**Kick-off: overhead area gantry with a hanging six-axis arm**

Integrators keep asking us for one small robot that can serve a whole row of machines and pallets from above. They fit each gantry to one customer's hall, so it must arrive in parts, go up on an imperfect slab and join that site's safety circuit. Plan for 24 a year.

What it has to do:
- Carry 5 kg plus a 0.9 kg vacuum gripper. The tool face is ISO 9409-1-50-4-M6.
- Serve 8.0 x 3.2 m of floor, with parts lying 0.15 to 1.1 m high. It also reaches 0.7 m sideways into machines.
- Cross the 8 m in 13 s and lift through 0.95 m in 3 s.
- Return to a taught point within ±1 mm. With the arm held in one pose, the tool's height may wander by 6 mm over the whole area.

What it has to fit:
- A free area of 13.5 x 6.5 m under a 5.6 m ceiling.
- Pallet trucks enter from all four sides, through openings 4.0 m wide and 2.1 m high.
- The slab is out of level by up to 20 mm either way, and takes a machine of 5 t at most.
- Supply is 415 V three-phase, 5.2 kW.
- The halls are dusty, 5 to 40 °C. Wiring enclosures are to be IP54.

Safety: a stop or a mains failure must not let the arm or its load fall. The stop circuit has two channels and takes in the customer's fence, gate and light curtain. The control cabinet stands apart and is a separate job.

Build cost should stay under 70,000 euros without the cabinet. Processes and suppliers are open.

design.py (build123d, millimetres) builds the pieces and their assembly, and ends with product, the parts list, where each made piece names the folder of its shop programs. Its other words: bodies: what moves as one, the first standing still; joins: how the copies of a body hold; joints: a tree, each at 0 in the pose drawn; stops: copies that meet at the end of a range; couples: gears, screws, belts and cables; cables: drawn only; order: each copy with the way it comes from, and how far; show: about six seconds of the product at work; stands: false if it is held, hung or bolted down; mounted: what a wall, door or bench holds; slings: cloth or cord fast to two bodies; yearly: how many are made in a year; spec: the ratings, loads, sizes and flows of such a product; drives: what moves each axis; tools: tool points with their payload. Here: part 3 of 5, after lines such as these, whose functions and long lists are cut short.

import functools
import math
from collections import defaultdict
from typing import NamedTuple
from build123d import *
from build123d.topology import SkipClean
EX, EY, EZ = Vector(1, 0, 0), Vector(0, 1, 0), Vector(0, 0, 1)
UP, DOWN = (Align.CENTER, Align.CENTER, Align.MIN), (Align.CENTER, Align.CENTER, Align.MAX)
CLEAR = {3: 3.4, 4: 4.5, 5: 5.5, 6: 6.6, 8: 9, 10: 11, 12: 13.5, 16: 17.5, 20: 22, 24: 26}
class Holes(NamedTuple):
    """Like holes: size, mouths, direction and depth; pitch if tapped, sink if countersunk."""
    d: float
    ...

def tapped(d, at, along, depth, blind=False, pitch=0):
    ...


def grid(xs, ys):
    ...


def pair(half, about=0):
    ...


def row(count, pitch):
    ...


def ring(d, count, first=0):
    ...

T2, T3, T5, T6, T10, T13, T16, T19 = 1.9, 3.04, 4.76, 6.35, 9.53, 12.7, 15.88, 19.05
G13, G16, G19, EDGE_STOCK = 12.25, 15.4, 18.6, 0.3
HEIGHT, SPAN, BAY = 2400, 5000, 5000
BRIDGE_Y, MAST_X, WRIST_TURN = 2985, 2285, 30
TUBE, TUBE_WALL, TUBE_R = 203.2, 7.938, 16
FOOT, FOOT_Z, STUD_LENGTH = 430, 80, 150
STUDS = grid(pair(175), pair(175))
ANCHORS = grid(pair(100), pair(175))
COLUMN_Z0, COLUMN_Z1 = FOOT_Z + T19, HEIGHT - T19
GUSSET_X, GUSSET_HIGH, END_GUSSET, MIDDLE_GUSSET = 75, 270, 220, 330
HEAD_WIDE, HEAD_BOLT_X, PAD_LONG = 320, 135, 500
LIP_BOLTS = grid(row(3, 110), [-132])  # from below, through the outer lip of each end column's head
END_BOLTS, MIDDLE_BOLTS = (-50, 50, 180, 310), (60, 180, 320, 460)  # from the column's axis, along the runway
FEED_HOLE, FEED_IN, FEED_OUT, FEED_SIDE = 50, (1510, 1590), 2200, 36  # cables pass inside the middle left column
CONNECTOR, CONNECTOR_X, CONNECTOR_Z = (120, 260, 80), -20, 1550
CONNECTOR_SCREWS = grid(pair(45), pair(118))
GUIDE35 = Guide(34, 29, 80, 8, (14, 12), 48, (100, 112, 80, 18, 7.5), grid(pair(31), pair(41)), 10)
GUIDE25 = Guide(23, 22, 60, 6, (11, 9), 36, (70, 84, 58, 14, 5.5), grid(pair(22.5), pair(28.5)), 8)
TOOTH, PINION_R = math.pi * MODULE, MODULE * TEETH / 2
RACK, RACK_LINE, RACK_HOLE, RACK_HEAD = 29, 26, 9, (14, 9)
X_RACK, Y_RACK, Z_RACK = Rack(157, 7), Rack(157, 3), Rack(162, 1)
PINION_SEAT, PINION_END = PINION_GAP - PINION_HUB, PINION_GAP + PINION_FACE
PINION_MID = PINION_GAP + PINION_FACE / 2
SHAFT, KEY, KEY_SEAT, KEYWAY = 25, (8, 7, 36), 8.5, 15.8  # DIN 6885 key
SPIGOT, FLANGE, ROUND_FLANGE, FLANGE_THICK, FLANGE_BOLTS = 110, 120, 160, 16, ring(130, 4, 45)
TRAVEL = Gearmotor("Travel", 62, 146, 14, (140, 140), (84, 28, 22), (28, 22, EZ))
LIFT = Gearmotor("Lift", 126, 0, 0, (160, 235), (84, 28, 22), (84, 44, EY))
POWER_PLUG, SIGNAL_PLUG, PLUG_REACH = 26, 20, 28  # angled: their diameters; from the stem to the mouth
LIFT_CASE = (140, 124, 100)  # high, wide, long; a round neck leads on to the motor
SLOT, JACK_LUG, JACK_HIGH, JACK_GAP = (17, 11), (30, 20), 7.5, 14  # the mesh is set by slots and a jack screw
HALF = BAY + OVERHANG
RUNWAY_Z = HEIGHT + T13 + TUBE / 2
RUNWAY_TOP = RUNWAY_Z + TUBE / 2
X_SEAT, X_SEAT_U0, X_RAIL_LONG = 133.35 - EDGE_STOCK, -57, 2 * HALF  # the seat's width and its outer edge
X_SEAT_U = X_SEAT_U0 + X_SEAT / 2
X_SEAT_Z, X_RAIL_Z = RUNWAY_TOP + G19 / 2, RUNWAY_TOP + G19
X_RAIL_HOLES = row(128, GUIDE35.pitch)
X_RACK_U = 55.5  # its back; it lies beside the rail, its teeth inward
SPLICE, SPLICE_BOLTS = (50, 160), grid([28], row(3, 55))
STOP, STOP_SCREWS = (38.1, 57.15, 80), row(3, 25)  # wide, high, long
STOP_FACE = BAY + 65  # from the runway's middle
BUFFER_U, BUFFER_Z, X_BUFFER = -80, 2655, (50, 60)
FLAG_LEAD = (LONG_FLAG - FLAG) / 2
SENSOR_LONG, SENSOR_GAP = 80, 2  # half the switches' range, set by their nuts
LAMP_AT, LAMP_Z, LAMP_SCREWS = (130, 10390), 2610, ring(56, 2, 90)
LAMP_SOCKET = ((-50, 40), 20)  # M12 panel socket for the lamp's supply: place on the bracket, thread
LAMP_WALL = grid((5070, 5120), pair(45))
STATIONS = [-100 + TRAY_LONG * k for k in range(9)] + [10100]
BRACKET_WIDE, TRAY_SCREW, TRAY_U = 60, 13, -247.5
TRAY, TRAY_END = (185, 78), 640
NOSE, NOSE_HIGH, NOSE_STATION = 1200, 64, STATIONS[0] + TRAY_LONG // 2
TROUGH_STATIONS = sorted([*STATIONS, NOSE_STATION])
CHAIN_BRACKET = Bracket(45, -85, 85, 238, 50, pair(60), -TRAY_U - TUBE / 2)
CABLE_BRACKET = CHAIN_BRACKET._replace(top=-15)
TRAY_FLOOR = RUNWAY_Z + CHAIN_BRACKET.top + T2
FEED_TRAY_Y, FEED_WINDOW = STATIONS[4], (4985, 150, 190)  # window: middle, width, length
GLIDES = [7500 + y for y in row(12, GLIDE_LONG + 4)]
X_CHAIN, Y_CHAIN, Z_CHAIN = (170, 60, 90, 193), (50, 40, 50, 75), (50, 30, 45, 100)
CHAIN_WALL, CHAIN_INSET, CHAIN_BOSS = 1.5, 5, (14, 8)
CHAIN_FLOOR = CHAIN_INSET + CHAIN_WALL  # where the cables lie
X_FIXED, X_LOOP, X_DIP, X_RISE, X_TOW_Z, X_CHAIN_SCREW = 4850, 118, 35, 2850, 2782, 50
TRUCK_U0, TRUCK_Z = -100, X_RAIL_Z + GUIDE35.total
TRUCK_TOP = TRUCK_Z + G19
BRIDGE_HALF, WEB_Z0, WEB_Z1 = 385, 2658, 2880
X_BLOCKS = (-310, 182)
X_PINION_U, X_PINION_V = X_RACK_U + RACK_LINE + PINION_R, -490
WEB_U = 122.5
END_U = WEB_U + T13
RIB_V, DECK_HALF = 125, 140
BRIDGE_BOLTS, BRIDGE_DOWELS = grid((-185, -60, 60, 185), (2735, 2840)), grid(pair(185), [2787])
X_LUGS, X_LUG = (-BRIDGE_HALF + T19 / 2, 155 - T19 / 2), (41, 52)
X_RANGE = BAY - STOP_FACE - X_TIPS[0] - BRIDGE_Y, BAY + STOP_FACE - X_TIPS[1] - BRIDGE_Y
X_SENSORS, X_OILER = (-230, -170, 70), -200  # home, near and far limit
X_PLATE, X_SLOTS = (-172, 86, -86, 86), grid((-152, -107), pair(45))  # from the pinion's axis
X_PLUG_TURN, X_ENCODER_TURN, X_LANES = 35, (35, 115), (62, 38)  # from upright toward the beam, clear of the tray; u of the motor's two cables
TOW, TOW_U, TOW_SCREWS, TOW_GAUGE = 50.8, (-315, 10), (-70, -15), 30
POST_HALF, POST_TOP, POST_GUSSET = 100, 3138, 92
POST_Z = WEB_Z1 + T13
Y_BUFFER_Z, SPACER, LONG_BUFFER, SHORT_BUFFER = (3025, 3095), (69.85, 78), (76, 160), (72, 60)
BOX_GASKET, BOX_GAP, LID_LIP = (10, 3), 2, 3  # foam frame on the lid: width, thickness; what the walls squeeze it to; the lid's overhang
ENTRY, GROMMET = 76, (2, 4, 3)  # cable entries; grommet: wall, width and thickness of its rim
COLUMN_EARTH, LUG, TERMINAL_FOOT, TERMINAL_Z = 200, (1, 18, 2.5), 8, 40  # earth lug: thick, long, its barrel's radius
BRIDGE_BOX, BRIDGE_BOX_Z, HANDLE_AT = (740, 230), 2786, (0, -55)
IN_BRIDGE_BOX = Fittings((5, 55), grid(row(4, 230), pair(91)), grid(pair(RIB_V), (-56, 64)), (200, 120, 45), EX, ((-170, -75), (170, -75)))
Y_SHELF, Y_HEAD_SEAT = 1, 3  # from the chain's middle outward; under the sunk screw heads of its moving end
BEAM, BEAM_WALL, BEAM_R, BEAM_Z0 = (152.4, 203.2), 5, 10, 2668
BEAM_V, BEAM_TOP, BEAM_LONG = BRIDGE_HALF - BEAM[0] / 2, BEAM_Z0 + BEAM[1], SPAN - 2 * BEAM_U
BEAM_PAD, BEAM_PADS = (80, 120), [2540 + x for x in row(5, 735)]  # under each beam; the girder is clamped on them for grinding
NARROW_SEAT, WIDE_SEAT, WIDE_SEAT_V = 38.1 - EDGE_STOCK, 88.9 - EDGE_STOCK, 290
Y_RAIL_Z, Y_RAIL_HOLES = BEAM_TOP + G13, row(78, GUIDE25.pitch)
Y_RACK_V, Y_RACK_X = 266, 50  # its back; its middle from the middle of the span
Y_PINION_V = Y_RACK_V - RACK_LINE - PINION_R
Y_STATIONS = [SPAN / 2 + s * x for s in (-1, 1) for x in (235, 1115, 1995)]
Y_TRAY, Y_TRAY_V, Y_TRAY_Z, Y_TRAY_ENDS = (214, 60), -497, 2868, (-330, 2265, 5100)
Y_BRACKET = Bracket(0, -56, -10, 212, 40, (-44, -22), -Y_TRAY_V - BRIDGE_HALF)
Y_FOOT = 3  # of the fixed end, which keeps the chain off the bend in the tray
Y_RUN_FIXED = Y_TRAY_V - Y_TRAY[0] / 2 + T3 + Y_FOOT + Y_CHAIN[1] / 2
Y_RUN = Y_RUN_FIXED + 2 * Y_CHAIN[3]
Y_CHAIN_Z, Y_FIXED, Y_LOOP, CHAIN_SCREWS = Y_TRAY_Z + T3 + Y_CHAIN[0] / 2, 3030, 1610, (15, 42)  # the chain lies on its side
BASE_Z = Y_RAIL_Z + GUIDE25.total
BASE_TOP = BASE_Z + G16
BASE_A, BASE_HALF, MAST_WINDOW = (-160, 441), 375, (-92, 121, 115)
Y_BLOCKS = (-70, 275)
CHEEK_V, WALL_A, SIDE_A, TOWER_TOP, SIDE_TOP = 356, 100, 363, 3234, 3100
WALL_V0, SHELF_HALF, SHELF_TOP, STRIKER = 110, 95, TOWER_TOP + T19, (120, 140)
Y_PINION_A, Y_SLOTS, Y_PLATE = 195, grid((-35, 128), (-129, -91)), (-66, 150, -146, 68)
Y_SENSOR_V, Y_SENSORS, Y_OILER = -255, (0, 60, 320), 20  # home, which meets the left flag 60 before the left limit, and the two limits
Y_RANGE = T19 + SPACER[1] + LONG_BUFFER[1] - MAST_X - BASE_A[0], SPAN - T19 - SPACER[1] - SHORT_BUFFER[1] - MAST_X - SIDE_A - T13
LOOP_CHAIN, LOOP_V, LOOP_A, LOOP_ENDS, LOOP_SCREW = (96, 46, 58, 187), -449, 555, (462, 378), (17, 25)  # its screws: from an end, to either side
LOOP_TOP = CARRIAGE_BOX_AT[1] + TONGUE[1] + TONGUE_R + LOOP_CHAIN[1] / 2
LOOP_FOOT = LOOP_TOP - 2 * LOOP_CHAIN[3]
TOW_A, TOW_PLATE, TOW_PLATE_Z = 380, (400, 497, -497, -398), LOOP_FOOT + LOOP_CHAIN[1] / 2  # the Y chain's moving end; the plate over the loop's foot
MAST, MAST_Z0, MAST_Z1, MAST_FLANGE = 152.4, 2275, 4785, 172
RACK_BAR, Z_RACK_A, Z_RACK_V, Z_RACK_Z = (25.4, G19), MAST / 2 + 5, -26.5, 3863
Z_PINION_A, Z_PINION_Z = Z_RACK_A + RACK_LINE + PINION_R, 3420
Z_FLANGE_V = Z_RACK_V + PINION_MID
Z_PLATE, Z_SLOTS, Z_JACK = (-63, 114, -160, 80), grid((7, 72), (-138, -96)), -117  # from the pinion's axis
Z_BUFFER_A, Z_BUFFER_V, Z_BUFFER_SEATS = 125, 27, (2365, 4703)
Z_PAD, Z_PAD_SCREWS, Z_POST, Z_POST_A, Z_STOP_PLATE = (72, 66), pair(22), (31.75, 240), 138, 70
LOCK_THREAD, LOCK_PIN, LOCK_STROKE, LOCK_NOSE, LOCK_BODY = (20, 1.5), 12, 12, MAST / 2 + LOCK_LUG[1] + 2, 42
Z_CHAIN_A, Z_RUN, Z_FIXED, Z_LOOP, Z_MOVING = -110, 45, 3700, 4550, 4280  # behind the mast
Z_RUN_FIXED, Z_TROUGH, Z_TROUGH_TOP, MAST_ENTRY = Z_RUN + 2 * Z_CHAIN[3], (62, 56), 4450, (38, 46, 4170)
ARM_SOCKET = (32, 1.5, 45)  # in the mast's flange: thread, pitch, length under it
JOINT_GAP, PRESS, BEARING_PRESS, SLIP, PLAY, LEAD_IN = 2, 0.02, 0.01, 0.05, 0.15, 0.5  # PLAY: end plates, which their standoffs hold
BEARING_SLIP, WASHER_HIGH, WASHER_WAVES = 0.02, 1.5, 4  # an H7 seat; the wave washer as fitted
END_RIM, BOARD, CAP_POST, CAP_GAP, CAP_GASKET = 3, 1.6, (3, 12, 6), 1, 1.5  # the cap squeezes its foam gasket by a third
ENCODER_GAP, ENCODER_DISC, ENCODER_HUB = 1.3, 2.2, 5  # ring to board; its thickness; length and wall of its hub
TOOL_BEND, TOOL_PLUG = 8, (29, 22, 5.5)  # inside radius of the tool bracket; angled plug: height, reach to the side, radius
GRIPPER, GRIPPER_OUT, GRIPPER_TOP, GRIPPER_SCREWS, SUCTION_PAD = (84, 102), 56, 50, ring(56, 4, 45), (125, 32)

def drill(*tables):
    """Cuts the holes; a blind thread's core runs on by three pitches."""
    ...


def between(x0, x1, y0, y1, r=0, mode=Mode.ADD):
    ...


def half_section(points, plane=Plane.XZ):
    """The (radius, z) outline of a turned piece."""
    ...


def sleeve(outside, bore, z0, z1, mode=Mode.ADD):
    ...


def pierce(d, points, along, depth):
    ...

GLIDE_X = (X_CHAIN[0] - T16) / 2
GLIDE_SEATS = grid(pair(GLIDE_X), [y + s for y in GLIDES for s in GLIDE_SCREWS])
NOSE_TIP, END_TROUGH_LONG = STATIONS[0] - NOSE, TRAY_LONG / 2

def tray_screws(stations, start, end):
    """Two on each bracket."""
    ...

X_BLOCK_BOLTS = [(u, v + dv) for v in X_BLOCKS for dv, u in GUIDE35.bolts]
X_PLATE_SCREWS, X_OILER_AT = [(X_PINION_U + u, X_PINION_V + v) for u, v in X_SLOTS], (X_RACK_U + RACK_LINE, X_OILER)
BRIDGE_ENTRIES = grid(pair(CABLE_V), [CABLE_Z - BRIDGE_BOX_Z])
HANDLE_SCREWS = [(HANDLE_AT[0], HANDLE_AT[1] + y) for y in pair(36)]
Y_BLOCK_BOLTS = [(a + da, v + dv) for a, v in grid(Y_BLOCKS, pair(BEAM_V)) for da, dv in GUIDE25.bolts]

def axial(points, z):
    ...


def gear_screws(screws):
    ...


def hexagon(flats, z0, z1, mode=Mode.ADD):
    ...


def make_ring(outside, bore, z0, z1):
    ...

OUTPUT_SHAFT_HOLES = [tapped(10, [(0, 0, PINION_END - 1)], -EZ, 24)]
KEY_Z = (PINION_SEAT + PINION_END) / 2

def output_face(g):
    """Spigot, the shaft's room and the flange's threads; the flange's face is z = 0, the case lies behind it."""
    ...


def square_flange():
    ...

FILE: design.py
def make_lift_gear_case():
    with BuildPart() as case:
        with BuildSketch(Plane.XY.offset(-FLANGE_THICK)):
            RectangleRounded(*LIFT_CASE[:2], 20)
        extrude(amount=FLANGE_THICK - LIFT_CASE[2])
        fillet(faces().sort_by(Axis.Z)[0].edges(), 4)
        square_flange()
        Cylinder(FLANGE / 2 - 4, LIFT.behind, align=DOWN)
        output_face(LIFT)
    return case.part


def angled_plug(head, d):
    """A stem along x, and the head with its mouth along the plane's z."""
    with Locations(Plane(head.origin, z_dir=-EX)):
        Cylinder(d / 2 - 2, head.origin.X, align=UP)
    with Locations(head.offset(-d / 2)):
        Cylinder(d / 2, d / 2 + PLUG_REACH, align=UP)


def make_brake_motor(g):
    """From its face on z = 0: end shield, ribbed frame and the brake's housing; the power plug stands on its x side."""
    r, long = g.frame[0] / 2, g.frame[1]
    ribs = round(0.55 * long)
    with BuildPart() as motor:
        revolve(half_section([(0, 0), (r - 8, 0), (r - 8, -6), (r, -6), (r, -ribs), (r - 5, -ribs), (r - 5, -ribs - 5), (r, -ribs - 5), (r, -long), (0, -long)]), Axis.Z)
        fillet(faces().sort_by(Axis.Z)[0].edges(), 12)
        with Locations((0, 0, -ribs)):
            with PolarLocations(r, 20, 9):
                Box(8, 6, ribs - 18, align=UP, mode=Mode.SUBTRACT)
        angled_plug(g.power, POWER_PLUG)
    return motor.part


def make_motor_encoder(g):
    with BuildPart() as encoder:
        Cylinder(g.encoder[0] / 2, g.encoder[1], align=DOWN)
        fillet(faces().sort_by(Axis.Z)[0].edges(), 5)
        angled_plug(g.signal, SIGNAL_PLUG)
    return encoder.part


def key_outline(play=0):
    with BuildSketch(Plane((KEY_SEAT, 0, KEY_Z), x_dir=EZ, z_dir=EX)) as sketch:
        SlotOverall(KEY[2] + play, KEY[0] + play)
    return sketch.sketch


def make_output_shaft():
    with BuildPart() as shaft:
        r, end = (SHAFT - PRESS) / 2, PINION_END - 1
        revolve(half_section([(0, -60), (17.5, -60), (17.5, PINION_SEAT), (r, PINION_SEAT), (r, end - 1), (r - 1, end), (0, end)]), Axis.Z)
        extrude(key_outline(), amount=KEY[1], mode=Mode.SUBTRACT)
        drill(*OUTPUT_SHAFT_HOLES)
    return shaft.part


def make_key():
    with BuildPart() as key:
        extrude(key_outline(-PRESS), amount=KEY[1])
    return key.part


# ---------------------------------------------------------------- bought: energy chains
def rounded(points, r):
    """For each corner of the path: where its arc of radius r begins, its middle and its end."""
    points, arcs = [Vector(p) for p in points], []
    for k, (a, p, b) in enumerate(zip(points, points[1:], points[2:])):
        back, on = (a - p).normalized(), (b - p).normalized()
        half, radius = math.radians(back.get_angle(on)) / 2, r[k] if isinstance(r, list) else r
        tangent = radius / math.tan(half)
        arcs.append((p + back * tangent, p + (back + on).normalized() * (radius / math.sin(half) - radius), p + on * tangent))
    return arcs


def x_chain_path():
    """(y, height over the tray's floor): lower run, loop, the dip, the gliding run and the rise to the tow arm."""
    _, high, _, r = X_CHAIN
    low, glide, tow, dip = high / 2, 1.5 * high + 0.5, X_TOW_Z - TRAY_FLOOR, math.radians(X_DIP)
    top, crest = low + 2 * r, X_LOOP + r * math.tan(dip / 2)
    return [(X_FIXED, low), (X_LOOP - r, low), (X_LOOP - r, top), (crest, top), (crest + (top - glide) / math.tan(dip), glide),
            (X_RISE, glide), (X_RISE + (tow - glide) / math.tan(dip), tow), (BRIDGE_Y + RIB_V + T13 / 2 + TOW, tow)]


X_CHAIN_PATH, Y_MOVING = x_chain_path(), MAST_X + TOW_A
LOOP_PATH = [(LOOP_ENDS[0], LOOP_FOOT), (LOOP_A + LOOP_CHAIN[3], LOOP_FOOT), (LOOP_A + LOOP_CHAIN[3], LOOP_TOP), (LOOP_ENDS[1], LOOP_TOP)]
Y_CHAIN_PATH = [(Y_FIXED, Y_RUN_FIXED), (Y_LOOP - Y_CHAIN[3], Y_RUN_FIXED), (Y_LOOP - Y_CHAIN[3], Y_RUN), (Y_MOVING, Y_RUN)]
Z_CHAIN_PATH = [(Z_RUN_FIXED, Z_FIXED), (Z_RUN_FIXED, Z_LOOP + Z_CHAIN[3]), (Z_RUN, Z_LOOP + Z_CHAIN[3]), (Z_RUN, Z_MOVING)]
X_CHAIN_HOLES = [
    tapped(6, [(X_FIXED - CHAIN_SCREWS[1], 0, z) for z in pair(X_CHAIN_SCREW)], EY, CHAIN_BOSS[1]),
    Holes(CLEAR[6], [(X_CHAIN_PATH[-1][0] - TOW + TOW_GAUGE, X_CHAIN_PATH[-1][1] + X_CHAIN[1] / 2, z) for z in pair(X_CHAIN_SCREW)], -EY, CHAIN_BOSS[1])]
Y_CHAIN_HOLES = [
    tapped(6, [(Y_FIXED - s, Y_RUN_FIXED - Y_CHAIN[1] / 2 - Y_FOOT, 0) for s in CHAIN_SCREWS], EY, CHAIN_FLOOR + Y_FOOT),
    Holes(CLEAR[6], [(Y_MOVING - s, Y_RUN + Y_CHAIN[1] / 2, 0) for s in CHAIN_SCREWS], -EY, Y_HEAD_SEAT)]
LOOP_HOLES = [
    tapped(6, [(LOOP_ENDS[0] + LOOP_SCREW[0], TOW_PLATE_Z, z) for z in pair(LOOP_SCREW[1])], -EY, CHAIN_BOSS[1]),
    Holes(CLEAR[6], [(LOOP_ENDS[1] + LOOP_SCREW[0], LOOP_TOP - LOOP_CHAIN[1] / 2, z) for z in pair(LOOP_SCREW[1])], EY, CHAIN_BOSS[1])]
Z_CHAIN_HOLES = [
    tapped(6, [(Z_RUN_FIXED + Z_CHAIN[1] / 2, Z_FIXED + s, 0) for s in CHAIN_SCREWS], -EX, CHAIN_BOSS[1]),
    Holes(CLEAR[6], [(Z_RUN - Z_CHAIN[1] / 2, Z_MOVING + s, 0) for s in CHAIN_SCREWS], EX, CHAIN_BOSS[1])]


def make_energy_chain(size, points, holes, shelf=None):
    """Side bands with a pivot and a pair of cross bars at each link, and a connector at each end; the fixed one has brass threads."""
    wide, high, link, r = size
    with BuildPart() as chain:
        with BuildLine() as path:
            last = Vector(points[0])
            for begin, middle, end in rounded(points, r):
                if (begin - last).length > 0.01:
                    Line(last, begin)
                ThreePointArc(begin, middle, end)
                last = end
            Line(last, points[-1])
        way = path.wire()
        across = lambda s: Plane(way.position_at(s, position_mode=PositionMode.LENGTH), x_dir=way.tangent_at(s, position_mode=PositionMode.LENGTH))
        with BuildSketch(Plane(across(0).origin, x_dir=EZ, z_dir=across(0).x_dir)):
            Rectangle(wide, high)
            Rectangle(wide - 2 * CHAIN_WALL, high, mode=Mode.SUBTRACT)
            with Locations(*grid([0], pair(high / 2 - CHAIN_INSET - CHAIN_WALL / 2))):
                Rectangle(wide - CHAIN_WALL, CHAIN_WALL)
            if shelf is not None:
                with Locations((0, -shelf)):
                    Rectangle(wide - CHAIN_WALL, CHAIN_WALL)
        sweep(path=way)
        with Locations(*[across(way.length / 2 + s) for s in row(int((way.length - 120) // link), link)]):
            Box(0.7 * link, high - 1, wide - 2 * CHAIN_WALL - 6, mode=Mode.SUBTRACT)
            Cylinder(high / 8, wide + 2, mode=Mode.SUBTRACT)
        for h in holes:
            with Locations(*[Plane(p, z_dir=h.along) for p in h.at]):
                Cylinder(CHAIN_BOSS[0] / 2, max(h.depth, CHAIN_FLOOR), align=UP)
        drill(*holes)
        pierce(12, [Vector(p) + holes[1].along * high for p in holes[1].at], -holes[1].along, high - holes[1].depth)  # for the driver and the heads
    return chain.part


# ---------------------------------------------------------------- bought: buffers, switches and fittings
def make_buffer(size, stud=0):
    """Cellular polyurethane on a steel plate, with an M8 stud or an M12 thread."""
    with BuildPart() as buffer:
        Cylinder(size[0] / 2, size[1], align=UP)
        fillet(faces().sort_by(Axis.Z)[-1].edges(), size[0] / 4)
        if stud:
            Cylinder(4, stud, align=DOWN)
        else:
            pierce(12, [(0, 0, 0)], EZ, 20)
    return buffer.part


def make_oiler(reach):
    with BuildPart() as oiler:
        revolve(half_section([(0, -reach), (4, -reach), (4, -15), (6, -15), (6, 0), (9, 0), (9, 8), (20, 16), (20, 66), (17, 70), (0, 70)]), Axis.Z)
        hexagon(19, 0, 8)
    return oiler.part


def make_proximity_switch():
    with BuildPart() as switch:
        Cylinder(6, SENSOR_LONG, align=UP)
    return switch.part


def make_grommet(hole, wall, cables=()):
    """Lines a cable entry: its rim lies on z = 0, its barb behind the wall. With cables it is a gland, shut but for a hole for each."""
    r, rim = hole / 2, hole / 2 + GROMMET[1]
    inside = [(0, GROMMET[2]), (0, -wall - 3)] if cables else [(r - GROMMET[0] + 2, GROMMET[2]), (r - GROMMET[0], GROMMET[2] - 2), (r - GROMMET[0], -wall - 3)]
    with BuildPart() as grommet:
        revolve(half_section([(r - 0.5, -wall - 3), (r + 0.8, -wall - 0.5), (r + 0.8, -wall), (r, -wall), (r, 0), (rim, 0), (rim, GROMMET[2]), *inside]), Axis.Z)
        for d, at in cables:
            pierce(d, axial([at], GROMMET[2]), -EZ, GROMMET[2] + wall + 3)
    return grommet.part


def make_flat_gland(hole, wall, cables):
    """The same for a slot, with its cables in a row."""
    with BuildPart() as gland:
        for grow, z0, z1 in ((0.8, -wall - 3, -wall), (0, -wall, 0), (GROMMET[1], 0, GROMMET[2])):
            with BuildSketch(Plane.XY.offset(z0)):
                SlotOverall(*(side + 2 * grow for side in hole))
            extrude(amount=z1 - z0)
        chamfer(faces().sort_by(Axis.Z)[0].edges(), 1.5)
        for d, at in cables:
            pierce(d, axial([at], GROMMET[2]), -EZ, GROMMET[2] + wall + 3)
    return gland.part


def make_lock_body():
    """The threaded sleeve of the index plunger, from its nose on z = 0."""
    with BuildPart() as body:
        Cylinder(LOCK_THREAD[0] / 2, LOCK_BODY, align=UP)
        hexagon(22, LOCK_BODY, LOCK_BODY + 10)
        pierce(LOCK_PIN + SLIP, [(0, 0, 0)], EZ, LOCK_BODY + 10)
    return body.part


def make_lock_pin():
    """Drawn back and resting; a quarter turn of the knob lets its spring shoot it."""
    knob = LOCK_BODY + 10 + LOCK_STROKE
    with BuildPart() as pin:
        revolve(half_section([(0, 0), (LOCK_PIN / 2 - 1, 0), (LOCK_PIN / 2, 1), (LOCK_PIN / 2, knob), (11, knob), (11, knob + 10), (16, knob + 16), (16, knob + 22), (12, knob + 25), (0, knob + 25)]), Axis.Z)
    return pin.part


def make_arm_socket():
    with BuildPart() as socket:
        Cylinder(ARM_SOCKET[0] / 2, G16, align=UP)
        hexagon(36, -7, 0)
        Cylinder(15, ARM_SOCKET[2], align=DOWN)
    return socket.part


def make_lamp_socket():
    with BuildPart() as socket:
        Cylinder(6, LAMP_SOCKET[1], align=UP)
        with BuildSketch():
            RegularPolygon(8.5, 6, major_radius=False)
        extrude(amount=-6)
    return socket.part


LAMP_FOOT, LAMP_PLUG = 8, 18
LAMP_HOLES = [tapped(6, axial(LAMP_SCREWS, 0), EZ, LAMP_FOOT)]

def make_signal_lamp():
    with BuildPart() as lamp:
        revolve(half_section([(0, -LAMP_PLUG), (5.5, -LAMP_PLUG), (5.5, 0), (38, 0), (38, LAMP_FOOT), (20, LAMP_FOOT), (20, 30), (42, 45), (42, 130), (27, 160),
                              *[(r, z + dz) for z in (205, 250, 295) for r, dz in ((27, 0), (25.5, 1), (27, 2))], (27, 332), (20, 340), (0, 340)]), Axis.Z)
        drill(*LAMP_HOLES)
    return lamp.part


CONNECTOR_PLATE = 4


def make_base_connector():
    """Hoods for power and signals under it, the emergency stop on its face."""
    wide, high, deep = CONNECTOR
    with BuildPart() as box:
        Box(wide, high, CONNECTOR_PLATE, align=UP)
        with BuildSketch():
            RectangleRounded(wide - 4, high - 44, 8)
        extrude(amount=deep)
        with Locations((0, 22 - high / 2, deep / 2 + 8)):
            with GridLocations(36, 1, 2, 1):
                Box(28, 90, 50)
        with Locations((0, 50, deep)):
            Cylinder(11, 14, align=UP)
            with Locations((0, 0, 14)):
                Cone(20, 16, 10, align=UP)
        pierce(CLEAR[6], axial(CONNECTOR_SCREWS, CONNECTOR_PLATE), -EZ, CONNECTOR_PLATE)
    return box.part


def make_terminals(size):
    with BuildPart() as block:
        Box(size[0] + 32, 35, 3, align=UP)
        Box(*size, align=UP)
        with Locations((0, 0, size[2])):
            with GridLocations(size[0] / 10, 1, 9, 1):
                Box(1.5, size[1], 8, mode=Mode.SUBTRACT)
        pierce(CLEAR[5], axial(grid(pair(size[0] / 2 + TERMINAL_FOOT), [0]), 3), -EZ, 3)
    return block.part


HANDLE_HOLES = [tapped(5, axial(grid([0], pair(36)), 0), EZ, 10)]


def make_handle():
    with BuildPart() as handle:
        with BuildSketch(Plane.YZ):
            between(-44, 44, 0, 26)
            fillet(vertices().group_by(Axis.Y)[-1], 12)
            between(-28, 28, -5, 18, 5, Mode.SUBTRACT)
        extrude(amount=8, both=True)
        drill(*HANDLE_HOLES)
    return handle.part


# ---------------------------------------------------------------- bought: the arm's drive parts, drawn in their joint's frame
def rollers(j, play=0):
    r, z, half = j.bearing[1] / 2, j.bearing_z + j.bearing[3] / 2, j.bearing[3] / 6 + play
    return half_section([(r - half, z), (r, z - half), (r + half, z), (r, z + half)])


def make_bearing_outer_ring(j):
    with BuildPart() as outer:
        sleeve(j.bearing[2] - SLIP, j.bearing[1] + 0.2, j.bearing_z, j.brim_z)
        revolve(rollers(j, 0.05), Axis.Z, mode=Mode.SUBTRACT)
        pierce(CLEAR[j.outer[0]], axial(gear_screws(j.outer), j.bearing_z), EZ, j.bearing[3])
    return outer.part


def inner_ring_holes(j):
    return [tapped(j.inner[0], axial(gear_screws(j.inner), j.bearing_z), EZ, 2 * j.inner[0] + 1)]


def make_bearing_inner_ring(j):
    with BuildPart() as inner:
        sleeve(j.bearing[1], j.bearing[0], j.bearing_z, j.brim_z)
        revolve(rollers(j), Axis.Z)
        drill(*inner_ring_holes(j))
    return inner.part


def make_circular_spline(j):
    with BuildPart() as spline:
        sleeve(j.gear[0] - SLIP, j.gear[1] + 0.2, j.gear_z, j.bearing_z)
        pierce(CLEAR[j.inner[0]], axial(gear_screws(j.inner), j.gear_z), EZ, j.gear[2])
    return spline.part


def make_flexspline(j):
    """The hat: a thin cup with the teeth at its mouth, a diaphragm, and the brim that stands still with the housing."""
    cup, root, brim, z0, web = j.gear[1] / 2, j.bearing[1] / 2 + 1, (j.bearing[2] - SLIP) / 2, j.gear_z + 1, j.hat - 1
    with BuildPart() as flexspline:
        revolve(half_section([(cup - 0.6, z0), (cup, z0), (cup, web - 0.6), (root, web - 0.6), (root, j.brim_z), (brim, j.brim_z), (brim, j.hat), (root, j.hat), (root, web), (cup - 0.6, web)]), Axis.Z)
        pierce(CLEAR[j.outer[0]], axial(gear_screws(j.outer), j.brim_z), EZ, j.hat - j.brim_z)
    return flexspline.part


def make_wave_generator(j):
    with BuildPart() as cam:
        sleeve(j.gear[1] - 1.4, j.hub_bore, j.gear_z + 1, j.bearing_z)
        sleeve(j.ball[1] - 0.6, j.hub_bore, j.gear_z, j.gear_z + 1)
    return cam.part


def make_lip_seal(shaft, bore, wide):
    """Open toward z; the lip is drawn as its spring holds it on the shaft."""
    lip, case, t = shaft / 2, (bore + 0.1) / 2, min(1.2, (bore - shaft) / 8)
    with BuildPart() as seal:
        revolve(half_section([(lip + t, 0), (case, 0), (case, wide), (case - t, wide), (case - t, t), (lip + 2 * t, t), (lip + t, wide - 1), (lip, wide - 1), (lip, wide - 2)]), Axis.Z)
    return seal.part


def make_output_seal(j):
    return make_lip_seal(j.socket[0] - SLIP, j.bearing[2], j.seal)


def make_shaft_seal(j):
    return make_lip_seal(j.shaft[1], *j.shaft_seal)


def make_stator(j):
    bore, z0, z1 = j.stator
    with BuildPart() as stator:
        sleeve(j.gear[0] - SLIP, bore, z0, z1)
        with BuildSketch(Plane.XY.offset(z0)) as slots:
            with PolarLocations(bore / 2, 18):
                Rectangle(6, 1.5)
        extrude(slots.sketch, amount=z1 - z0, mode=Mode.SUBTRACT)
    return stator.part


def make_rotor(j):
    return make_ring(j.stator[0] - 1, j.shaft[2], j.stator[1] + 2, j.stator[2] - 2)


def make_ball_ring(j, outer):
    bore, inner, outside, wide = j.ball
    pitch, ball = (outside + bore) / 4, (outside - bore) / 8
    with BuildPart() as piece:
        sleeve(*((outside, inner + 0.4) if outer else (inner, bore)), 0, wide)
        with Locations((0, 0, wide / 2)):
            Torus(pitch, ball if outer else ball + SLIP, mode=Mode.ADD if outer else Mode.SUBTRACT)
    return piece.part


def make_wave_washer(j):
    """Split, so that it clings in the bearing's seat; it presses on the outer ring and holds the rotor against the gear's thrust. Drawn as fitted."""
    bore, t = j.washer[:2]
    wide = (j.ball[2] - bore) / 2
    with BuildPart() as washer:
        for angle in range(5, 360, 10):
            rise = (WASHER_HIGH - t) * math.sin(math.radians(WASHER_WAVES * angle / 2)) ** 2
            with BuildSketch(Plane.XZ.rotated((0, 0, angle))):
                with Locations((bore / 2, rise)):
                    Rectangle(wide, t, align=Align.MIN)
        loft()
    return washer.part


def brake_disc(j, play=0):
    hub, rim, z0, z1 = j.ball[0] / 2 + 2.5 + play, j.brake[2] / 2 - 4 + play, j.brake_z + j.brake[1] - 4, j.brake_z + j.brake[1]
    bore = 0 if play else j.hub_bore / 2
    return half_section([(bore, j.brake_z + 0.5 - 3 * play), (hub, j.brake_z + 0.5 - 3 * play), (hub, z0 - play), (rim, z0 - play), (rim, z0 + 2 + play), (hub, z0 + 2 + play), (hub, z1), (bore, z1)])


def make_brake_coil(j):
    with BuildPart() as coil:
        sleeve(j.brake[0], j.ball[0], j.brake_z, j.brake_z + j.brake[1])
        revolve(brake_disc(j, 0.2), Axis.Z, mode=Mode.SUBTRACT)
        with Locations(*axial(ring(j.brake[2], 3), j.brake_z + j.brake[1])):
            CounterBoreHole(CLEAR[3] / 2, 3, 3, j.brake[1])
    return coil.part


def make_brake_disc(j):
    with BuildPart() as disc:
        revolve(brake_disc(j), Axis.Z)
    return disc.part


def encoder_holes(shaft):
    return [tapped(3, [(shaft / 2 + ENCODER_HUB, 0, ENCODER_DISC + ENCODER_HUB / 2)], -EX, ENCODER_HUB + 0.2)]


def make_encoder(j, shaft):
    """The face on z = 0 bears two tracks of poles 1.3 to 1.5 wide, whose field is gone 2 away; a set screw holds the hub."""
    with BuildPart() as encoder:
        sleeve(j.encoder[0], shaft + SLIP, 0, ENCODER_DISC)
        sleeve(shaft + 2 * ENCODER_HUB, shaft + SLIP, ENCODER_DISC, ENCODER_DISC + ENCODER_HUB)
        drill(*encoder_holes(shaft))
    return encoder.part


def make_tube_bush(j):
    """Sits in the board, and keeps the cable tube's free end true to the sensor."""
    with BuildPart() as bush:
        sleeve(j.board_hole + 2 * PRESS, j.tube[0] + SLIP, -0.4, BOARD)
        sleeve(j.board_hole + 3, j.tube[0] + SLIP, BOARD, BOARD + 1)
    return bush.part


def make_plug(size):
    """A header with its plug in it, standing on z = 0."""
    with BuildPart() as plug:
        Box(*size[:3], align=UP)
        chamfer(edges().filter_by(Axis.X).group_by(Axis.Z)[-1].sort_by(Axis.Y)[-1], 1)  # the key
    return plug.part


def make_tool_plug():
    """Angled; the lead leaves along x."""
    high, reach, r = TOOL_PLUG
    with BuildPart() as plug:
        Cylinder(4, 9, align=DOWN)
        Cylinder(r, high, align=UP)
        with Locations(Plane((0, 0, high - r), z_dir=EX)):
            Cylinder(r - 1, reach, align=UP)
    return plug.part


GRIPPER_HOLES = [tapped(5, axial(GRIPPER_SCREWS, 0), -EZ, 10), tapped(16, [(0, 0, -GRIPPER[1])], EZ, 12, pitch=1.5)]


def make_gripper():
    with BuildPart() as gripper:
        Cylinder(GRIPPER[0] / 2, GRIPPER[1], align=DOWN)
        fillet(edges().filter_by(GeomType.CIRCLE), 6)
        sleeve(GRIPPER[0] + 2, GRIPPER[0] - 2, -32, -30, Mode.SUBTRACT)
        drill(*GRIPPER_HOLES)
    return gripper.part


def make_suction_pad():
    r, high = SUCTION_PAD[0] / 2, SUCTION_PAD[1]
    with BuildPart() as pad:
        revolve(half_section([(3, 10), (8, 10), (8, 0), (17, 0), (17, -13), (r - 6, -16), (r - 3, -26), (r, -high), (r - 3, -high), (r - 12, -27), (3, -25)]), Axis.Z)
    return pad.part


# ---------------------------------------------------------------- where each copy goes, on which body, and in what order
PLACES, BODIES, JOINS, ORDER = defaultdict(list), defaultdict(list, frame=[]), [], []
JOINTS, COUPLES, STOPS, CHAINS, EARTHED, MOTORS = [], [], [], [], [], {}


def xyz(v):
    return [round(c, 4) for c in Vector(v)]


def frame(origin, x=EX, y=EY):
    return Plane(origin, x_dir=x, z_dir=x.cross(y))


def facing(origin, z, x=None):
    return Plane(origin, x_dir=x, z_dir=z)


def on(plane, points, z=0):
    return [plane.from_local_coords((x, y, z)) for x, y in points]


def copy(piece, body, place):
    PLACES[piece].append(place.location if isinstance(place, Plane) else Pos(place))
    BODIES[body].append(f"{piece}-{len(PLACES[piece])}")
    return BODIES[body][-1]


def copies(piece, shape):
    return [place * shape for place in PLACES[piece]]


class Build:
    """Steps that put copies together; a way leads from a copy's place outward."""

    def __init__(self, name, body, steps=None):
        self.name, self.body, self.steps = name, body, [] if steps is None else steps

    def step(self, names, *ways):
        how = {"path": [xyz(w) for w in ways]} if len(ways) > 1 else {"from": xyz(ways[0].normalized()), "travel": round(ways[0].length)} if ways else {}
        self.steps.append({"put": list(names), **how})

    def put(self, piece, places, *ways, body=None, onto=None, by="weld"):
        names = [copy(piece, body or self.body, p) for p in (places if isinstance(places, list) else [places])]
        self.step(names, *ways)
        JOINS.extend([name, other, by] for name in names for other in ([onto] if isinstance(onto, str) else onto or []))
        return names if isinstance(places, list) else names[0]

    def screws(self, piece, seats, out, body=None, washers=False, room=40):
        if washers:
            self.put("Washer M10", [facing(p, out) for p in seats], out * 20, body=body)
            seats = [p + out * 2 for p in seats]
        self.put(piece, [facing(p, out) for p in seats], out * (int(piece.split("x")[-1]) + room), body=body)

    def take(self, group, *ways):
        ORDER.append({"group": group.name, "steps": group.steps})
        self.step(["@" + group.name], *ways)


class Side(NamedTuple):
    name: str
    x: float
    u: Vector

    def at(self, u, y, z):
        return Vector(self.x, y, z) + self.u * u

    def truck(self, u, v, z):
        return self.at(u, BRIDGE_Y + v, z)


LEFT, RIGHT = SIDES = Side("left", 0, EX), Side("right", SPAN, -EX)
SITE = Build("site", "frame", ORDER)


def bridge(x, v, z):
    return Vector(x, BRIDGE_Y + v, z)


def carriage(a, v, z):
    return bridge(MAST_X + a, v, z)


def rail(build, piece, g, place, holes, screw):
    build.put(piece, place, place.z_dir * 60)
    build.screws(screw, on(place, grid(holes, [0]), g.high - g.head[1]), place.z_dir)


def rack(build, piece, place, run):
    """Gives its name, and its place in the gap at its first end."""
    name = build.put(piece, place, place.z_dir * 60)
    build.screws("Cap screw M8x30", on(place, grid(run.holes, [RACK_HOLE]), RACK / 2 - RACK_HEAD[1]), place.z_dir)
    return name, facing(place.origin - place.x_dir * run.lengths * run.long / 2, place.z_dir, place.x_dir)


def switches(build, seats, out, reach):
    """Proximity switches in a plate's face, with their lock nuts; gives the ends where their leads leave."""
    build.put("Proximity switch", [facing(p - out * reach, out) for p in seats], out * 100)
    build.put("Switch nut", [facing(p, out) for p in seats], out * 60)
    return [p + out * (SENSOR_LONG - reach) for p in seats]


def jack_lug(plate, edge, face):
    """The lug's place, beyond the point on the motor plate's edge; the lug rises from the plate's seat along face."""
    return facing(edge + plate * (JACK_GAP + T13 / 2), plate, face.cross(plate))


def jack_screw(build, lug):
    jack = Build(f"{build.body} jack screw {len(PLACES['Lock nut M6']) + 1}", build.body)
    jack.put("Hex bolt M6x35", facing(on(lug, [(0, JACK_HIGH)], 35 - JACK_GAP - T13 / 2)[0], lug.z_dir))
    jack.put("Lock nut M6", facing(on(lug, [(0, JACK_HIGH)], T13 / 2)[0], lug.z_dir), lug.z_dir * -40)
    build.take(jack, lug.z_dir * 30)


def drive(name, body, axis, g, flange, plugs, plate, plate_place, racks):
    """Gearmotor, motor plate and pinion; a tooth of the pinion stands in a gap of the rack.

    plugs: the ways that the plugs of motor and encoder stand. Gives the group and the plugs' mouths."""
    rack_name, rack_place = racks
    group, out, turning = Build(f"{name} drive", body), flange.z_dir, f"{name} pinion"
    along = rack_place.to_local_coords(flange.origin).X
    turn = (round(along / TOOTH) * TOOTH - along) / PINION_R
    shaft = facing(flange.offset(g.longer).origin, out, rack_place.x_dir * math.sin(turn) - rack_place.y_dir * math.cos(turn))
    motor = facing(on(flange, [(g.across, 0)], -g.behind)[0], -flange.x_dir if g.across else out, plugs[0])
    rear = facing(motor.offset(-g.frame[1]).origin, motor.z_dir, plugs[1])
    unit = [copy(f"{g.kind} {part}", *where) for part, *where in (("gear case", body, flange), ("motor", body, motor), ("output shaft", turning, shaft), ("encoder", body, rear))]
    group.step(unit)
    group.put(plate, plate_place, out * 100)
    group.screws("Cap screw M8x25", on(flange, FLANGE_BOLTS, T13), out)
    group.put("Key", shaft, shaft.x_dir * 20, body=turning)
    pinion = group.put("Pinion", shaft.offset(PINION_SEAT), out * 60, body=turning)
    group.put("Pinion washer", shaft.offset(PINION_END + T5 / 2), out * 20, body=turning)
    group.screws("Cap screw M10x25", on(shaft, [(0, 0)], PINION_END + T5), out, body=turning)
    travel = {"X": EY, "Y": EX, "Z": -EZ}[axis]  # of the pinion along the rack
    JOINTS.append({"name": turning, "type": "hinge", "on": body, "moves": turning, "at": xyz(shaft.offset(PINION_MID).origin), "axis": xyz(out)})
    COUPLES.append({"follows": turning, "drive": axis, "ratio": math.degrees(round(out.cross(rack_place.y_dir).dot(travel)) / PINION_R), "between": [pinion, rack_name]})
    MOTORS[name] = [unit[0], unit[2]]
    return group, [Plane(place.location * head.location).offset(PLUG_REACH) for place, head in ((motor, g.power), (rear, g.signal))]


def earth_lug(build, seat):
    """Gives the mouth of its barrel."""
    build.put("Earth lug", seat, seat.z_dir * 30)
    return on(seat, [(LUG[1], 0)], LUG[2] + 0.3)[0]


def junction(build, name, place, f, shell, back):
    """Mounts the welded shell, with studs in its back, and fits it out; gives its lid, ready to go on."""
    out, lid = place.z_dir, Build(f"{name} lid", build.body)
    rail_place = facing(place.origin, out, place.from_local_coords(f.way) - place.origin)
    cover = lid.put(f"{name} box lid", place.offset(f.deep + T2 / 2))
    shell.put("Clinch stud M5x15", [facing(p, out) for p in on(place, f.studs)], out * -20, onto=back, by="press")
    lid.put("Clinch stud M5x15", facing(on(place, f.earth[1:], f.deep + T2)[0], -out), out * 20, onto=cover, by="press")
    lid.put(f"{name} box gasket", place.offset(f.deep - BOX_GASKET[1] / 2), out * -30, onto=cover, by="glue")
    build.take(shell, out * 100)
    build.screws("Button screw M6x12", on(place, f.screws, T3), out)
    build.put(f"{name} terminals", rail_place.offset(T3), out * 140)
    build.put("Nyloc nut M5", [facing(p, out) for p in on(place, f.feet, T3 + 3)], out * 140)
    build.put(f"{name} lid post", [facing(p, out) for p in on(place, f.posts, T3)], out * 140)
    mouths = []
    for part, at, way, z in ((build, f.earth[0], out, T3), (lid, f.earth[1], -out, f.deep)):
        seat = facing(on(place, [at], z)[0], way, rail_place.x_dir * -math.copysign(1, f.way.dot(Vector(at))))
        mouths.append(earth_lug(part, seat))
        part.put("Nyloc nut M5", seat.offset(LUG[0]), way * 140)
    EARTHED.append((build.body, rail_place, f.terminals, mouths))
    return lid


def energy_chain(piece, place, holes, fixed, moving, t):
    """Screwed through its tray at the fixed end, and from inside at the moving one."""
    name = copy(piece, fixed.body, place)
    ORDER.append({"put": [name], "in_place": "threaded"})
    if moving is not fixed:
        CHAINS.append([name, fixed.body, moving.body])
    for build, h, screw, seat in ((fixed, holes[0], f"Button screw M6x{12 if t > T3 else 10}", -t), (moving, holes[1], f"Button screw M6x{16 if holes[1].depth > Y_HEAD_SEAT else 10}", holes[1].depth)):
        inward = place.from_local_coords(h.along) - place.origin
        build.screws(screw, [place.from_local_coords(p) + inward * seat for p in h.at], inward * math.copysign(1, seat))


# Columns
def column(side, y):
    foot, middle, inward = side.at(0, y, 0), y == BAY, EY if y < BAY else -EY
    fed = middle and side is LEFT
    group = Build(f"{side.name} column {y // BAY + 1}", "frame")
    tube = group.put("Feed column tube" if fed else "Column tube", foot + EZ * COLUMN_Z0)
    plate = group.put("Foot plate", foot + EZ * (FOOT_Z + T19 / 2), EZ * -50, onto=tube)
    head = group.put("Middle head plate" if middle else "End head plate", frame(foot + EZ * (HEIGHT - T19 / 2), EX, inward), EZ * 50, onto=tube)
    for way in (inward, -inward):
        face = foot + way * (TUBE / 2 + T6 / 2)
        group.put("Column skirt", frame(face + EZ * COLUMN_Z0, EX, EZ), way * 150, onto=[tube, plate])
        flare = group.put("Column flare", frame(face + EZ * COLUMN_Z1, EX, EZ), way * 450, onto=[tube, head])
        if middle or way == inward:
            gussets = [frame(face + way * T6 / 2 + Vector(x, 0, COLUMN_Z1), way, EZ) for x in pair(GUSSET_X)]
            group.put("Middle gusset" if middle else "End gusset", gussets, way * 400, onto=[flare, head])
    return group


FEET = [side.at(0, y, 0) for side in SIDES for y in (0, BAY, 2 * BAY)]
MOUNTED = SITE.put("Floor plate", [foot + EZ * T19 / 2 for foot in FEET])
MOUNTED += SITE.put("Anchor", [foot + (*p, T19) for foot in FEET for p in ANCHORS], EZ * 60)
SITE.put("Levelling stud", [foot + (*p, STUD_LENGTH) for foot in FEET for p in STUDS], EZ * 60)
SITE.put("Levelling nut", [foot + (*p, FOOT_Z - 21.5) for foot in FEET for p in STUDS], EZ * 120)
for side in SIDES:
    for y in (0, BAY, 2 * BAY):
        SITE.take(column(side, y), EZ * 150)
SITE.put("Levelling nut", [foot + (*p, COLUMN_Z0) for foot in FEET for p in STUDS], EZ * 80)
CONNECTOR_PLACE = facing((CONNECTOR_X, BAY + TUBE / 2, CONNECTOR_Z), EY, -EX)
SITE.put("Column grommet", [facing((-TUBE / 2, y, FEED_OUT), -EX) for y in pair(FEED_SIDE, BAY)], EX * -40, onto="Feed column tube-1", by="snap")
SITE.put("Base connector", CONNECTOR_PLACE, EY * 100)
SITE.screws("Cap screw M6x12", on(CONNECTOR_PLACE, CONNECTOR_SCREWS, CONNECTOR_PLATE), EY)
seat = facing(on(CONNECTOR_PLACE, [(0, COLUMN_EARTH)])[0], EY, -EZ)
FRAME_EARTH = earth_lug(SITE, seat)
SITE.screws("Button screw M5x8", [seat.offset(LUG[0]).origin], EY)


# Runways
def runway(side):
    for half, way, limit, travel in (("Near", -EY, X_SENSORS[1], X_RANGE[0]), ("Far", EY, X_SENSORS[2], X_RANGE[1])):
        at = lambda u, t, z: side.at(u, BAY, z) + way * t
        group = Build(f"{side.name} {half.lower()} runway", "frame")
        tube = group.put(f"{half} runway tube", frame(at(0, HALF / 2, RUNWAY_Z), side.u, way))
        group.put("Runway seat", frame(at(X_SEAT_U, HALF / 2, X_SEAT_Z), side.u, way), EZ * 50, onto=tube)
        group.put("End pad", frame(at(0, BAY, HEIGHT + T13 / 2), EX, -way), EZ * -50, onto=tube)
        group.put("Middle pad", frame(at(0, 0, HEIGHT + T13 / 2), EX, way), EZ * -50, onto=tube)
        for s in (-1, 1):
            group.put("Splice lug", frame(at(s * TUBE / 2, T19 / 2, RUNWAY_Z), side.u * s, EZ), side.u * s * 100, onto=tube)
        if half == "Near" or side is RIGHT:
            group.put("Long switch flag", frame(side.truck(BUFFER_U, travel + limit, RUNWAY_TOP + T10 / 2) - way * FLAG_LEAD, EY, EX), EZ * 50, onto=tube)
        SITE.take(group, EZ * 300)
        SITE.screws("Hex bolt M16x30", [at(u, t, HEIGHT + T13) for u, t in grid(pair(HEAD_BOLT_X), [*MIDDLE_BOLTS, *(BAY - t for t in END_BOLTS)])], EZ)
        SITE.screws("Hex bolt M12x30", [at(u, BAY - t, COLUMN_Z1) for u, t in LIP_BOLTS], -EZ)
    splice = [side.at(s * (TUBE / 2 + u), BAY, RUNWAY_Z + z) for s in (-1, 1) for u, z in SPLICE_BOLTS]
    SITE.screws("Hex bolt M12x55", [p - EY * T19 for p in splice], -EY)
    SITE.put("Splice nut", [facing(p + EY * T19, EY) for p in splice], EY * 30)
    rail(SITE, "X rail", GUIDE35, frame(side.at(0, BAY, X_RAIL_Z), EY, -EX), X_RAIL_HOLES, "Cap screw M8x30")
    racks = rack(SITE, "X rack", facing(side.at(X_RACK_U, BAY, X_RAIL_Z + RACK / 2), EZ, side.u.cross(EZ)), X_RACK)
    stops = []
    for y in pair(STOP_FACE + STOP[2] / 2, BAY):
        stops.append(SITE.put("End stop", frame(side.at(X_SEAT_U0 - STOP[0] / 2, y, RUNWAY_TOP + STOP[1] / 2), EZ, EY), EZ * 80))
        SITE.screws("Cap screw M8x50", [side.at(X_SEAT_U0 - STOP[0], y + dy, X_SEAT_Z) for dy in STOP_SCREWS], -side.u)
    return racks, stops


def brackets(build, piece, b, walls, out, screw):
    places = [frame(wall - out.cross(EZ) * BRACKET_WIDE / 2, out, EZ) for wall in walls]
    build.put(piece, places, out * 60)
    build.screws(screw, [wall + out * T3 + EZ * z for wall in walls for z in b.screws], out)


def runway_trays(side):
    if side is LEFT:
        piece, b, stations, end = "Chain tray bracket", CHAIN_BRACKET, TROUGH_STATIONS, STATIONS[-1]
        run = dict.fromkeys(STATIONS[1:8], "Chain trough") | {FEED_TRAY_Y: "Feed tray", NOSE_TIP: "Trough nose"} | dict.fromkeys((NOSE_STATION, STATIONS[8]), "Chain end trough")
    else:
        piece, b, stations, end = "Cable tray bracket", CABLE_BRACKET, STATIONS, STATIONS[8] + TRAY_END
        run = dict.fromkeys(STATIONS[:8], "Tray") | {STATIONS[8]: "End tray"}
    brackets(SITE, piece, b, [side.at(-TUBE / 2, y, RUNWAY_Z) for y in stations], -side.u, "Button screw M8x12")
    seat = RUNWAY_Z + b.top
    for y, tray in run.items():
        SITE.put(tray, side.at(TRAY_U, y, seat), EZ * 150)
    screws = [side.at(TRAY_U, y, seat + T2) for y in tray_screws(stations, min(run), end)]
    SITE.screws("Button screw M6x12", screws, EZ)
    SITE.put("Nyloc nut M6", [facing(p - EZ * (T2 + T3), -EZ) for p in screws], EZ * -20)


X_RACK_OF, X_STOPS = {}, {}
for side in SIDES:
    X_RACK_OF[side.name], X_STOPS[side.name] = runway(side)
    runway_trays(side)
SITE.put("Glide bar", [frame((x, y, TRAY_FLOOR), EY, EZ) for x, y in grid(pair(GLIDE_X, TRAY_U), GLIDES)], EZ * 150)
SITE.screws("Button screw M6x16", [Vector(TRAY_U + x, y, TRAY_FLOOR - T2) for x, y in GLIDE_SEATS], -EZ)
LAMP_BRACKET_PLACE = frame(RIGHT.at(TUBE / 2, BAY + HALF, RUNWAY_Z), -EY, EZ)
SITE.put("Lamp bracket", LAMP_BRACKET_PLACE, RIGHT.u * 100)
SITE.screws("Button screw M8x16", [RIGHT.at(TUBE / 2 + T5, BAY + y, RUNWAY_Z + z) for y, z in LAMP_WALL], RIGHT.u)
SITE.put("Lamp socket", facing(on(LAMP_BRACKET_PLACE, [LAMP_SOCKET[0]], T5)[0], -RIGHT.u), RIGHT.u * 40)
SITE.put("Switch nut", facing(on(LAMP_BRACKET_PLACE, [LAMP_SOCKET[0]])[0], -RIGHT.u), RIGHT.u * -40)
SITE.put("Signal lamp", RIGHT.at(*LAMP_AT, LAMP_Z), EZ * 60)
SITE.screws("Button screw M6x12", [RIGHT.at(*LAMP_AT, LAMP_Z - T5) + (*p, 0) for p in LAMP_SCREWS], -EZ)

# Trucks and bridge
ON_BRIDGE = Build("site", "bridge", ORDER)


def truck(side):
    group, u = Build(f"{side.name} truck", "bridge"), side.u
    plate = group.put("Truck plate", frame(side.truck(0, 0, TRUCK_Z + G19 / 2), u, EY))
    web = group.put("Truck web", frame(side.truck(WEB_U + T13 / 2, 0, TRUCK_TOP), u.cross(EZ), EZ), u * 50, onto=plate)
    ribs = group.put("Truck rib", [frame(side.truck(0, v, TRUCK_TOP), u, EZ) for v in pair(RIB_V)], EZ * 200, onto=[plate, web])
    deck = group.put("Truck deck", frame(side.truck(0, 0, WEB_Z1 + T13 / 2), u, EY), EZ * 50, onto=[web, *ribs])
    post = group.put("Buffer post", frame(side.truck(T19 / 2, 0, POST_Z), EY, EZ), EZ * 50, onto=deck)
    group.put("Post gusset", [frame(side.truck(0, v, POST_Z), u, EZ) for v in pair(POST_HALF - 25)], u * -150, onto=[post, deck])
    group.put("Buffer lug", [frame(side.truck(TRUCK_U0, v, TRUCK_Z), u, EZ) for v in X_LUGS], EZ * -80, onto=plate)
    lug = jack_lug(-u, side.truck(X_PINION_U + X_PLATE[0], X_PINION_V, TRUCK_TOP), EZ)  # backs the pinion off from full mesh
    group.put("Jack lug", lug, EZ * 50, onto=plate)
    buffers = [group.put("X buffer", facing(side.truck(BUFFER_U, v, BUFFER_Z) + way * T19 / 2, way), way * 30) for v, way in zip(X_LUGS, (-EY, EY))]
    seat = side.truck(T19, 0, Y_BUFFER_Z[side is RIGHT])
    group.put("Buffer spacer", facing(seat, u), u * 50)
    y_buffer = group.put("Long buffer" if side is LEFT else "Short buffer", facing(seat + u * SPACER[1], u), u * 50)
    group.screws("Cap screw M12x110", [seat - u * T19], -u)
    for v in X_BLOCKS[::-1]:
        ON_BRIDGE.put("X block", frame(side.truck(0, v, X_RAIL_Z), EY, -EX), EY * -3500)
    ON_BRIDGE.take(group, EZ * 200)
    ON_BRIDGE.screws("Cap screw M10x35", [side.truck(*p, TRUCK_TOP) for p in X_BLOCK_BOLTS], EZ)
    STOPS.extend({"joint": "X", "at": at, "between": [buffer, stop]} for at, buffer, stop in zip(X_RANGE, buffers, X_STOPS[side.name]) if side is LEFT)
    return lug, y_buffer


TRUCKS = [truck(side) for side in SIDES]
GIRDER = Build("loaded bridge", "bridge")  # takes carriage and mast on trestles, before it rises
BEAMS = [GIRDER.put("Front beam", bridge(SPAN / 2, -BEAM_V, BEAM_Z0 + BEAM[1] / 2))]
END_PLATES = [GIRDER.put("Bridge end plate", frame(side.truck(END_U + G19 / 2, 0, TRUCK_TOP), EZ.cross(side.u), EZ), side.u * -50, onto=BEAMS[0]) for side in SIDES]
BEAMS.append(GIRDER.put("Rear beam", bridge(SPAN / 2, BEAM_V, BEAM_Z0 + BEAM[1] / 2), EY * 200, onto=END_PLATES))
for beam, v in zip(BEAMS, pair(BEAM_V)):
    GIRDER.put("Beam pad", [bridge(x, v, BEAM_Z0 - T19 / 2) for x in BEAM_PADS], EZ * -50, onto=beam)
GIRDER.put("Front seat", bridge(SPAN / 2, -BEAM_V, BEAM_TOP + G13 / 2), EZ * 50, onto=BEAMS[0])
GIRDER.put("Rear seat", bridge(SPAN / 2, WIDE_SEAT_V, BEAM_TOP + G13 / 2), EZ * 50, onto=BEAMS[1])
GIRDER.put("Long switch flag", [carriage(a + travel - lead, Y_SENSOR_V, BEAM_TOP + T10 / 2) for a, travel, lead in zip(Y_SENSORS[1:], Y_RANGE, pair(FLAG_LEAD))], EZ * 50, onto=BEAMS[0])
for v in pair(BEAM_V):
    rail(GIRDER, "Y rail", GUIDE25, frame(bridge(SPAN / 2, v, Y_RAIL_Z)), Y_RAIL_HOLES, "Cap screw M6x20")
Y_RACK_OF = rack(GIRDER, "Y rack", frame(bridge(SPAN / 2 + Y_RACK_X, Y_RACK_V, Y_RAIL_Z + RACK / 2), -EX, -EY), Y_RACK)
brackets(GIRDER, "Bridge tray bracket", Y_BRACKET, [bridge(x, -BRIDGE_HALF, Y_TRAY_Z) for x in Y_STATIONS], -EY, "Button screw M5x8")
RISE_AT = len(ORDER)  # the loaded bridge comes in here

X_PLUGS, X_SWITCHES = {}, {}
for side, end_plate, (lug, _), turn in zip(SIDES, END_PLATES, TRUCKS, X_ENCODER_TURN):
    ON_BRIDGE.put("Dowel 10x30", [facing(side.truck(WEB_U, v, z), side.u) for v, z in BRIDGE_DOWELS], side.u * -40, onto=end_plate, by="press")
    ON_BRIDGE.screws("Hex bolt M12x30", [side.truck(WEB_U, v, z) for v, z in BRIDGE_BOLTS], -side.u)
    axis, plugs = side.truck(X_PINION_U, X_PINION_V, TRUCK_TOP + T13), [EZ.rotate(Axis.X, -angle) for angle in (X_PLUG_TURN, turn)]
    group, X_PLUGS[side.name] = drive(f"X {side.name}", "bridge", "X", TRAVEL, facing(axis, -EZ, side.u), plugs, "X motor plate",
                                         facing(axis - EZ * T13 / 2, EZ, side.u), X_RACK_OF[side.name])
    ON_BRIDGE.take(group, EZ * 300)
    ON_BRIDGE.screws("Cap screw M10x25", [side.truck(*p, TRUCK_TOP + T13) for p in X_PLATE_SCREWS], EZ, washers=True)
    jack_screw(ON_BRIDGE, lug)
    ON_BRIDGE.put("X rack oiler", side.truck(*X_OILER_AT, TRUCK_TOP), EZ * 80)
    X_SWITCHES[side.name] = switches(ON_BRIDGE, [side.truck(BUFFER_U, v, TRUCK_TOP) for v in X_SENSORS[:3 if side is RIGHT else 1]], EZ, TRUCK_TOP - RUNWAY_TOP - T10 - SENSOR_GAP)

TOW_PLACE = frame(LEFT.truck(0, RIB_V + T13 / 2, X_TOW_Z + X_CHAIN[1] / 2))
ON_BRIDGE.put("Tow arm", TOW_PLACE, EY * 30, EZ * 100)
ON_BRIDGE.screws("Cap screw M8x16", on(TOW_PLACE, grid(TOW_SCREWS, [T6]), TOW_GAUGE), EY)
energy_chain("X chain", frame((TRAY_U, 0, TRAY_FLOOR), EY, EZ), X_CHAIN_HOLES, SITE, ON_BRIDGE, T2)

BRIDGE_BOX_PLACE = frame(RIGHT.truck(TRUCK_U0, 0, BRIDGE_BOX_Z), EY, EZ)
group = Build("Bridge box", "bridge")
box = group.put("Bridge box", BRIDGE_BOX_PLACE)
group.put("Bridge box end", [frame(p, EZ, EX) for p in on(BRIDGE_BOX_PLACE, grid(pair((BRIDGE_BOX[0] - T3) / 2), [0]))], EX * 120, onto=box)
LID = junction(ON_BRIDGE, "Bridge", BRIDGE_BOX_PLACE, IN_BRIDGE_BOX, group, box)
for piece, at in zip(("Bridge outlet grommet", "Bridge grommet"), on(BRIDGE_BOX_PLACE, BRIDGE_ENTRIES, T3)):
    ON_BRIDGE.put(piece, facing(at, EX, EY), EX * 120, onto=box, by="snap")
LID.put("Handle", frame(on(BRIDGE_BOX_PLACE, [HANDLE_AT], IN_BRIDGE_BOX.deep + T2)[0], EY, EZ), EX * 30)
LID.screws("Button screw M5x10", on(BRIDGE_BOX_PLACE, HANDLE_SCREWS, IN_BRIDGE_BOX.deep), -EX)
ON_BRIDGE.take(LID, EX * 50)
ON_BRIDGE.screws("Button screw M5x10", on(BRIDGE_BOX_PLACE, IN_BRIDGE_BOX.posts, IN_BRIDGE_BOX.deep + T2), EX)
for piece, x in zip(("Left bridge tray", "Right bridge tray"), Y_TRAY_ENDS):
    ON_BRIDGE.put(piece, frame(bridge(x, Y_TRAY_V, Y_TRAY_Z), -EY, EX), EZ * 100)
screws = [bridge(x, Y_TRAY_V, Y_TRAY_Z) for s in Y_STATIONS for x in pair(TRAY_SCREW, s)]
ON_BRIDGE.screws("Countersunk screw M4x12", [p + EZ * (T3 - 0.05) for p in screws], EZ)  # flush, as the chain slides over them
ON_BRIDGE.put("Nyloc nut M4", [facing(p - EZ * T3, -EZ) for p in screws], EZ * -20)

# Carriage
ON_CARRIAGE, TOWER = Build("site", "carriage", ORDER), Build("carriage frame", "carriage")
IN_GIRDER, FITTED = Build(GIRDER.name, "carriage", GIRDER.steps), len(ORDER)
BASE = TOWER.put("Base plate", carriage(0, 0, BASE_Z + G16 / 2))
SIDE_WALL = TOWER.put("Side wall", frame(carriage(SIDE_A + T13 / 2, 0, BASE_TOP), EY, EZ), EZ * 50, onto=BASE)
WALLS = TOWER.put("Tower wall", [frame(carriage(WALL_A + T13 / 2, 0, BASE_TOP), way, EZ) for way in (-EY, EY)], EZ * 50, onto=BASE)
for s, wall in zip((-1, 1), WALLS):
    TOWER.put("Cheek", frame(carriage(0, s * (CHEEK_V + T13 / 2), BASE_TOP), EX, EZ), EY * s * 50, onto=[BASE, SIDE_WALL, wall])
SHELF = TOWER.put("Shelf", carriage(0, 0, TOWER_TOP + T19 / 2), EZ * 50, onto=[SIDE_WALL, *WALLS])
UPRIGHT = TOWER.put("Upstand", frame(carriage(0, Z_FLANGE_V + T13 / 2, SHELF_TOP), EX, EZ), EZ * 50, onto=SHELF)
Z_LUG = jack_lug(EX, carriage(Z_PINION_A + Z_PLATE[1], Z_FLANGE_V, Z_PINION_Z + Z_JACK), -EY)

Y_LUG = jack_lug(-EY, carriage(Y_PINION_A + 20, Y_PINION_V + Y_PLATE[2], BASE_TOP), EZ)
TOWER.put("Jack lug", Z_LUG, EY * -150, onto=UPRIGHT)
TOWER.put("Jack lug", Y_LUG, EZ * 200, EY * -200, EZ * 200, onto=BASE)
Y_STRIKER = TOWER.put("Y striker", frame(carriage(BASE_A[0] + T13 / 2, 0, BASE_TOP), EY, EZ), EZ * 50, onto=BASE)
STOP_POST = TOWER.put("Z stop post", carriage(Z_POST_A, Z_BUFFER_V, BASE_Z), EZ * -50, onto=BASE)
STOP_PLATE = TOWER.put("Z stop plate", carriage(Z_BUFFER_A, Z_BUFFER_V, BASE_Z - Z_POST[1] - T10 / 2), EZ * -50, onto=STOP_POST)
TOWER.put("Z chain trough", facing(carriage(Z_CHAIN_A, Z_RUN_FIXED + Z_CHAIN[1] / 2 + T3, BASE_TOP), -EY, EX), EZ * 50, onto=BASE)
for a in Y_BLOCKS[::-1]:
    IN_GIRDER.put("Y block", [carriage(a, v, Y_RAIL_Z) for v in pair(BEAM_V)], EX * -3000)
IN_GIRDER.take(TOWER, EZ * 500)
IN_GIRDER.screws("Cap screw M8x25", [carriage(a, v, BASE_TOP) for a, v in Y_BLOCK_BOLTS], EZ)
STOPS += [{"joint": "Y", "at": at, "between": [buffer, struck]} for at, (_, buffer), struck in zip(Y_RANGE, TRUCKS, (Y_STRIKER, SIDE_WALL))]

# Mast
ON_MAST, POLE = Build("site", "mast", ORDER), Build("mast", "mast")
MAST_TUBE = POLE.put("Mast tube", carriage(0, 0, MAST_Z0))
MAST_FLANGE_NAME = POLE.put("Mast flange", carriage(0, 0, MAST_Z0 - G16 / 2), EZ * -50, onto=MAST_TUBE)
POLE.put("Mast cap", carriage(0, 0, MAST_Z1 + T10 / 2), EZ * 50, onto=MAST_TUBE)
POLE.put("Rack bar", frame(carriage(MAST / 2 + RACK_BAR[0] / 2, Z_RACK_V - RACK / 2 - RACK_BAR[1] / 2, Z_RACK_Z), EZ, EX), EX * 50, onto=MAST_TUBE)
POLE.put("Mast chain lug", frame(carriage(0, Z_RUN - Z_CHAIN[1] / 2 - T6 / 2, Z_MOVING), EZ, EX), EX * -50, onto=MAST_TUBE)
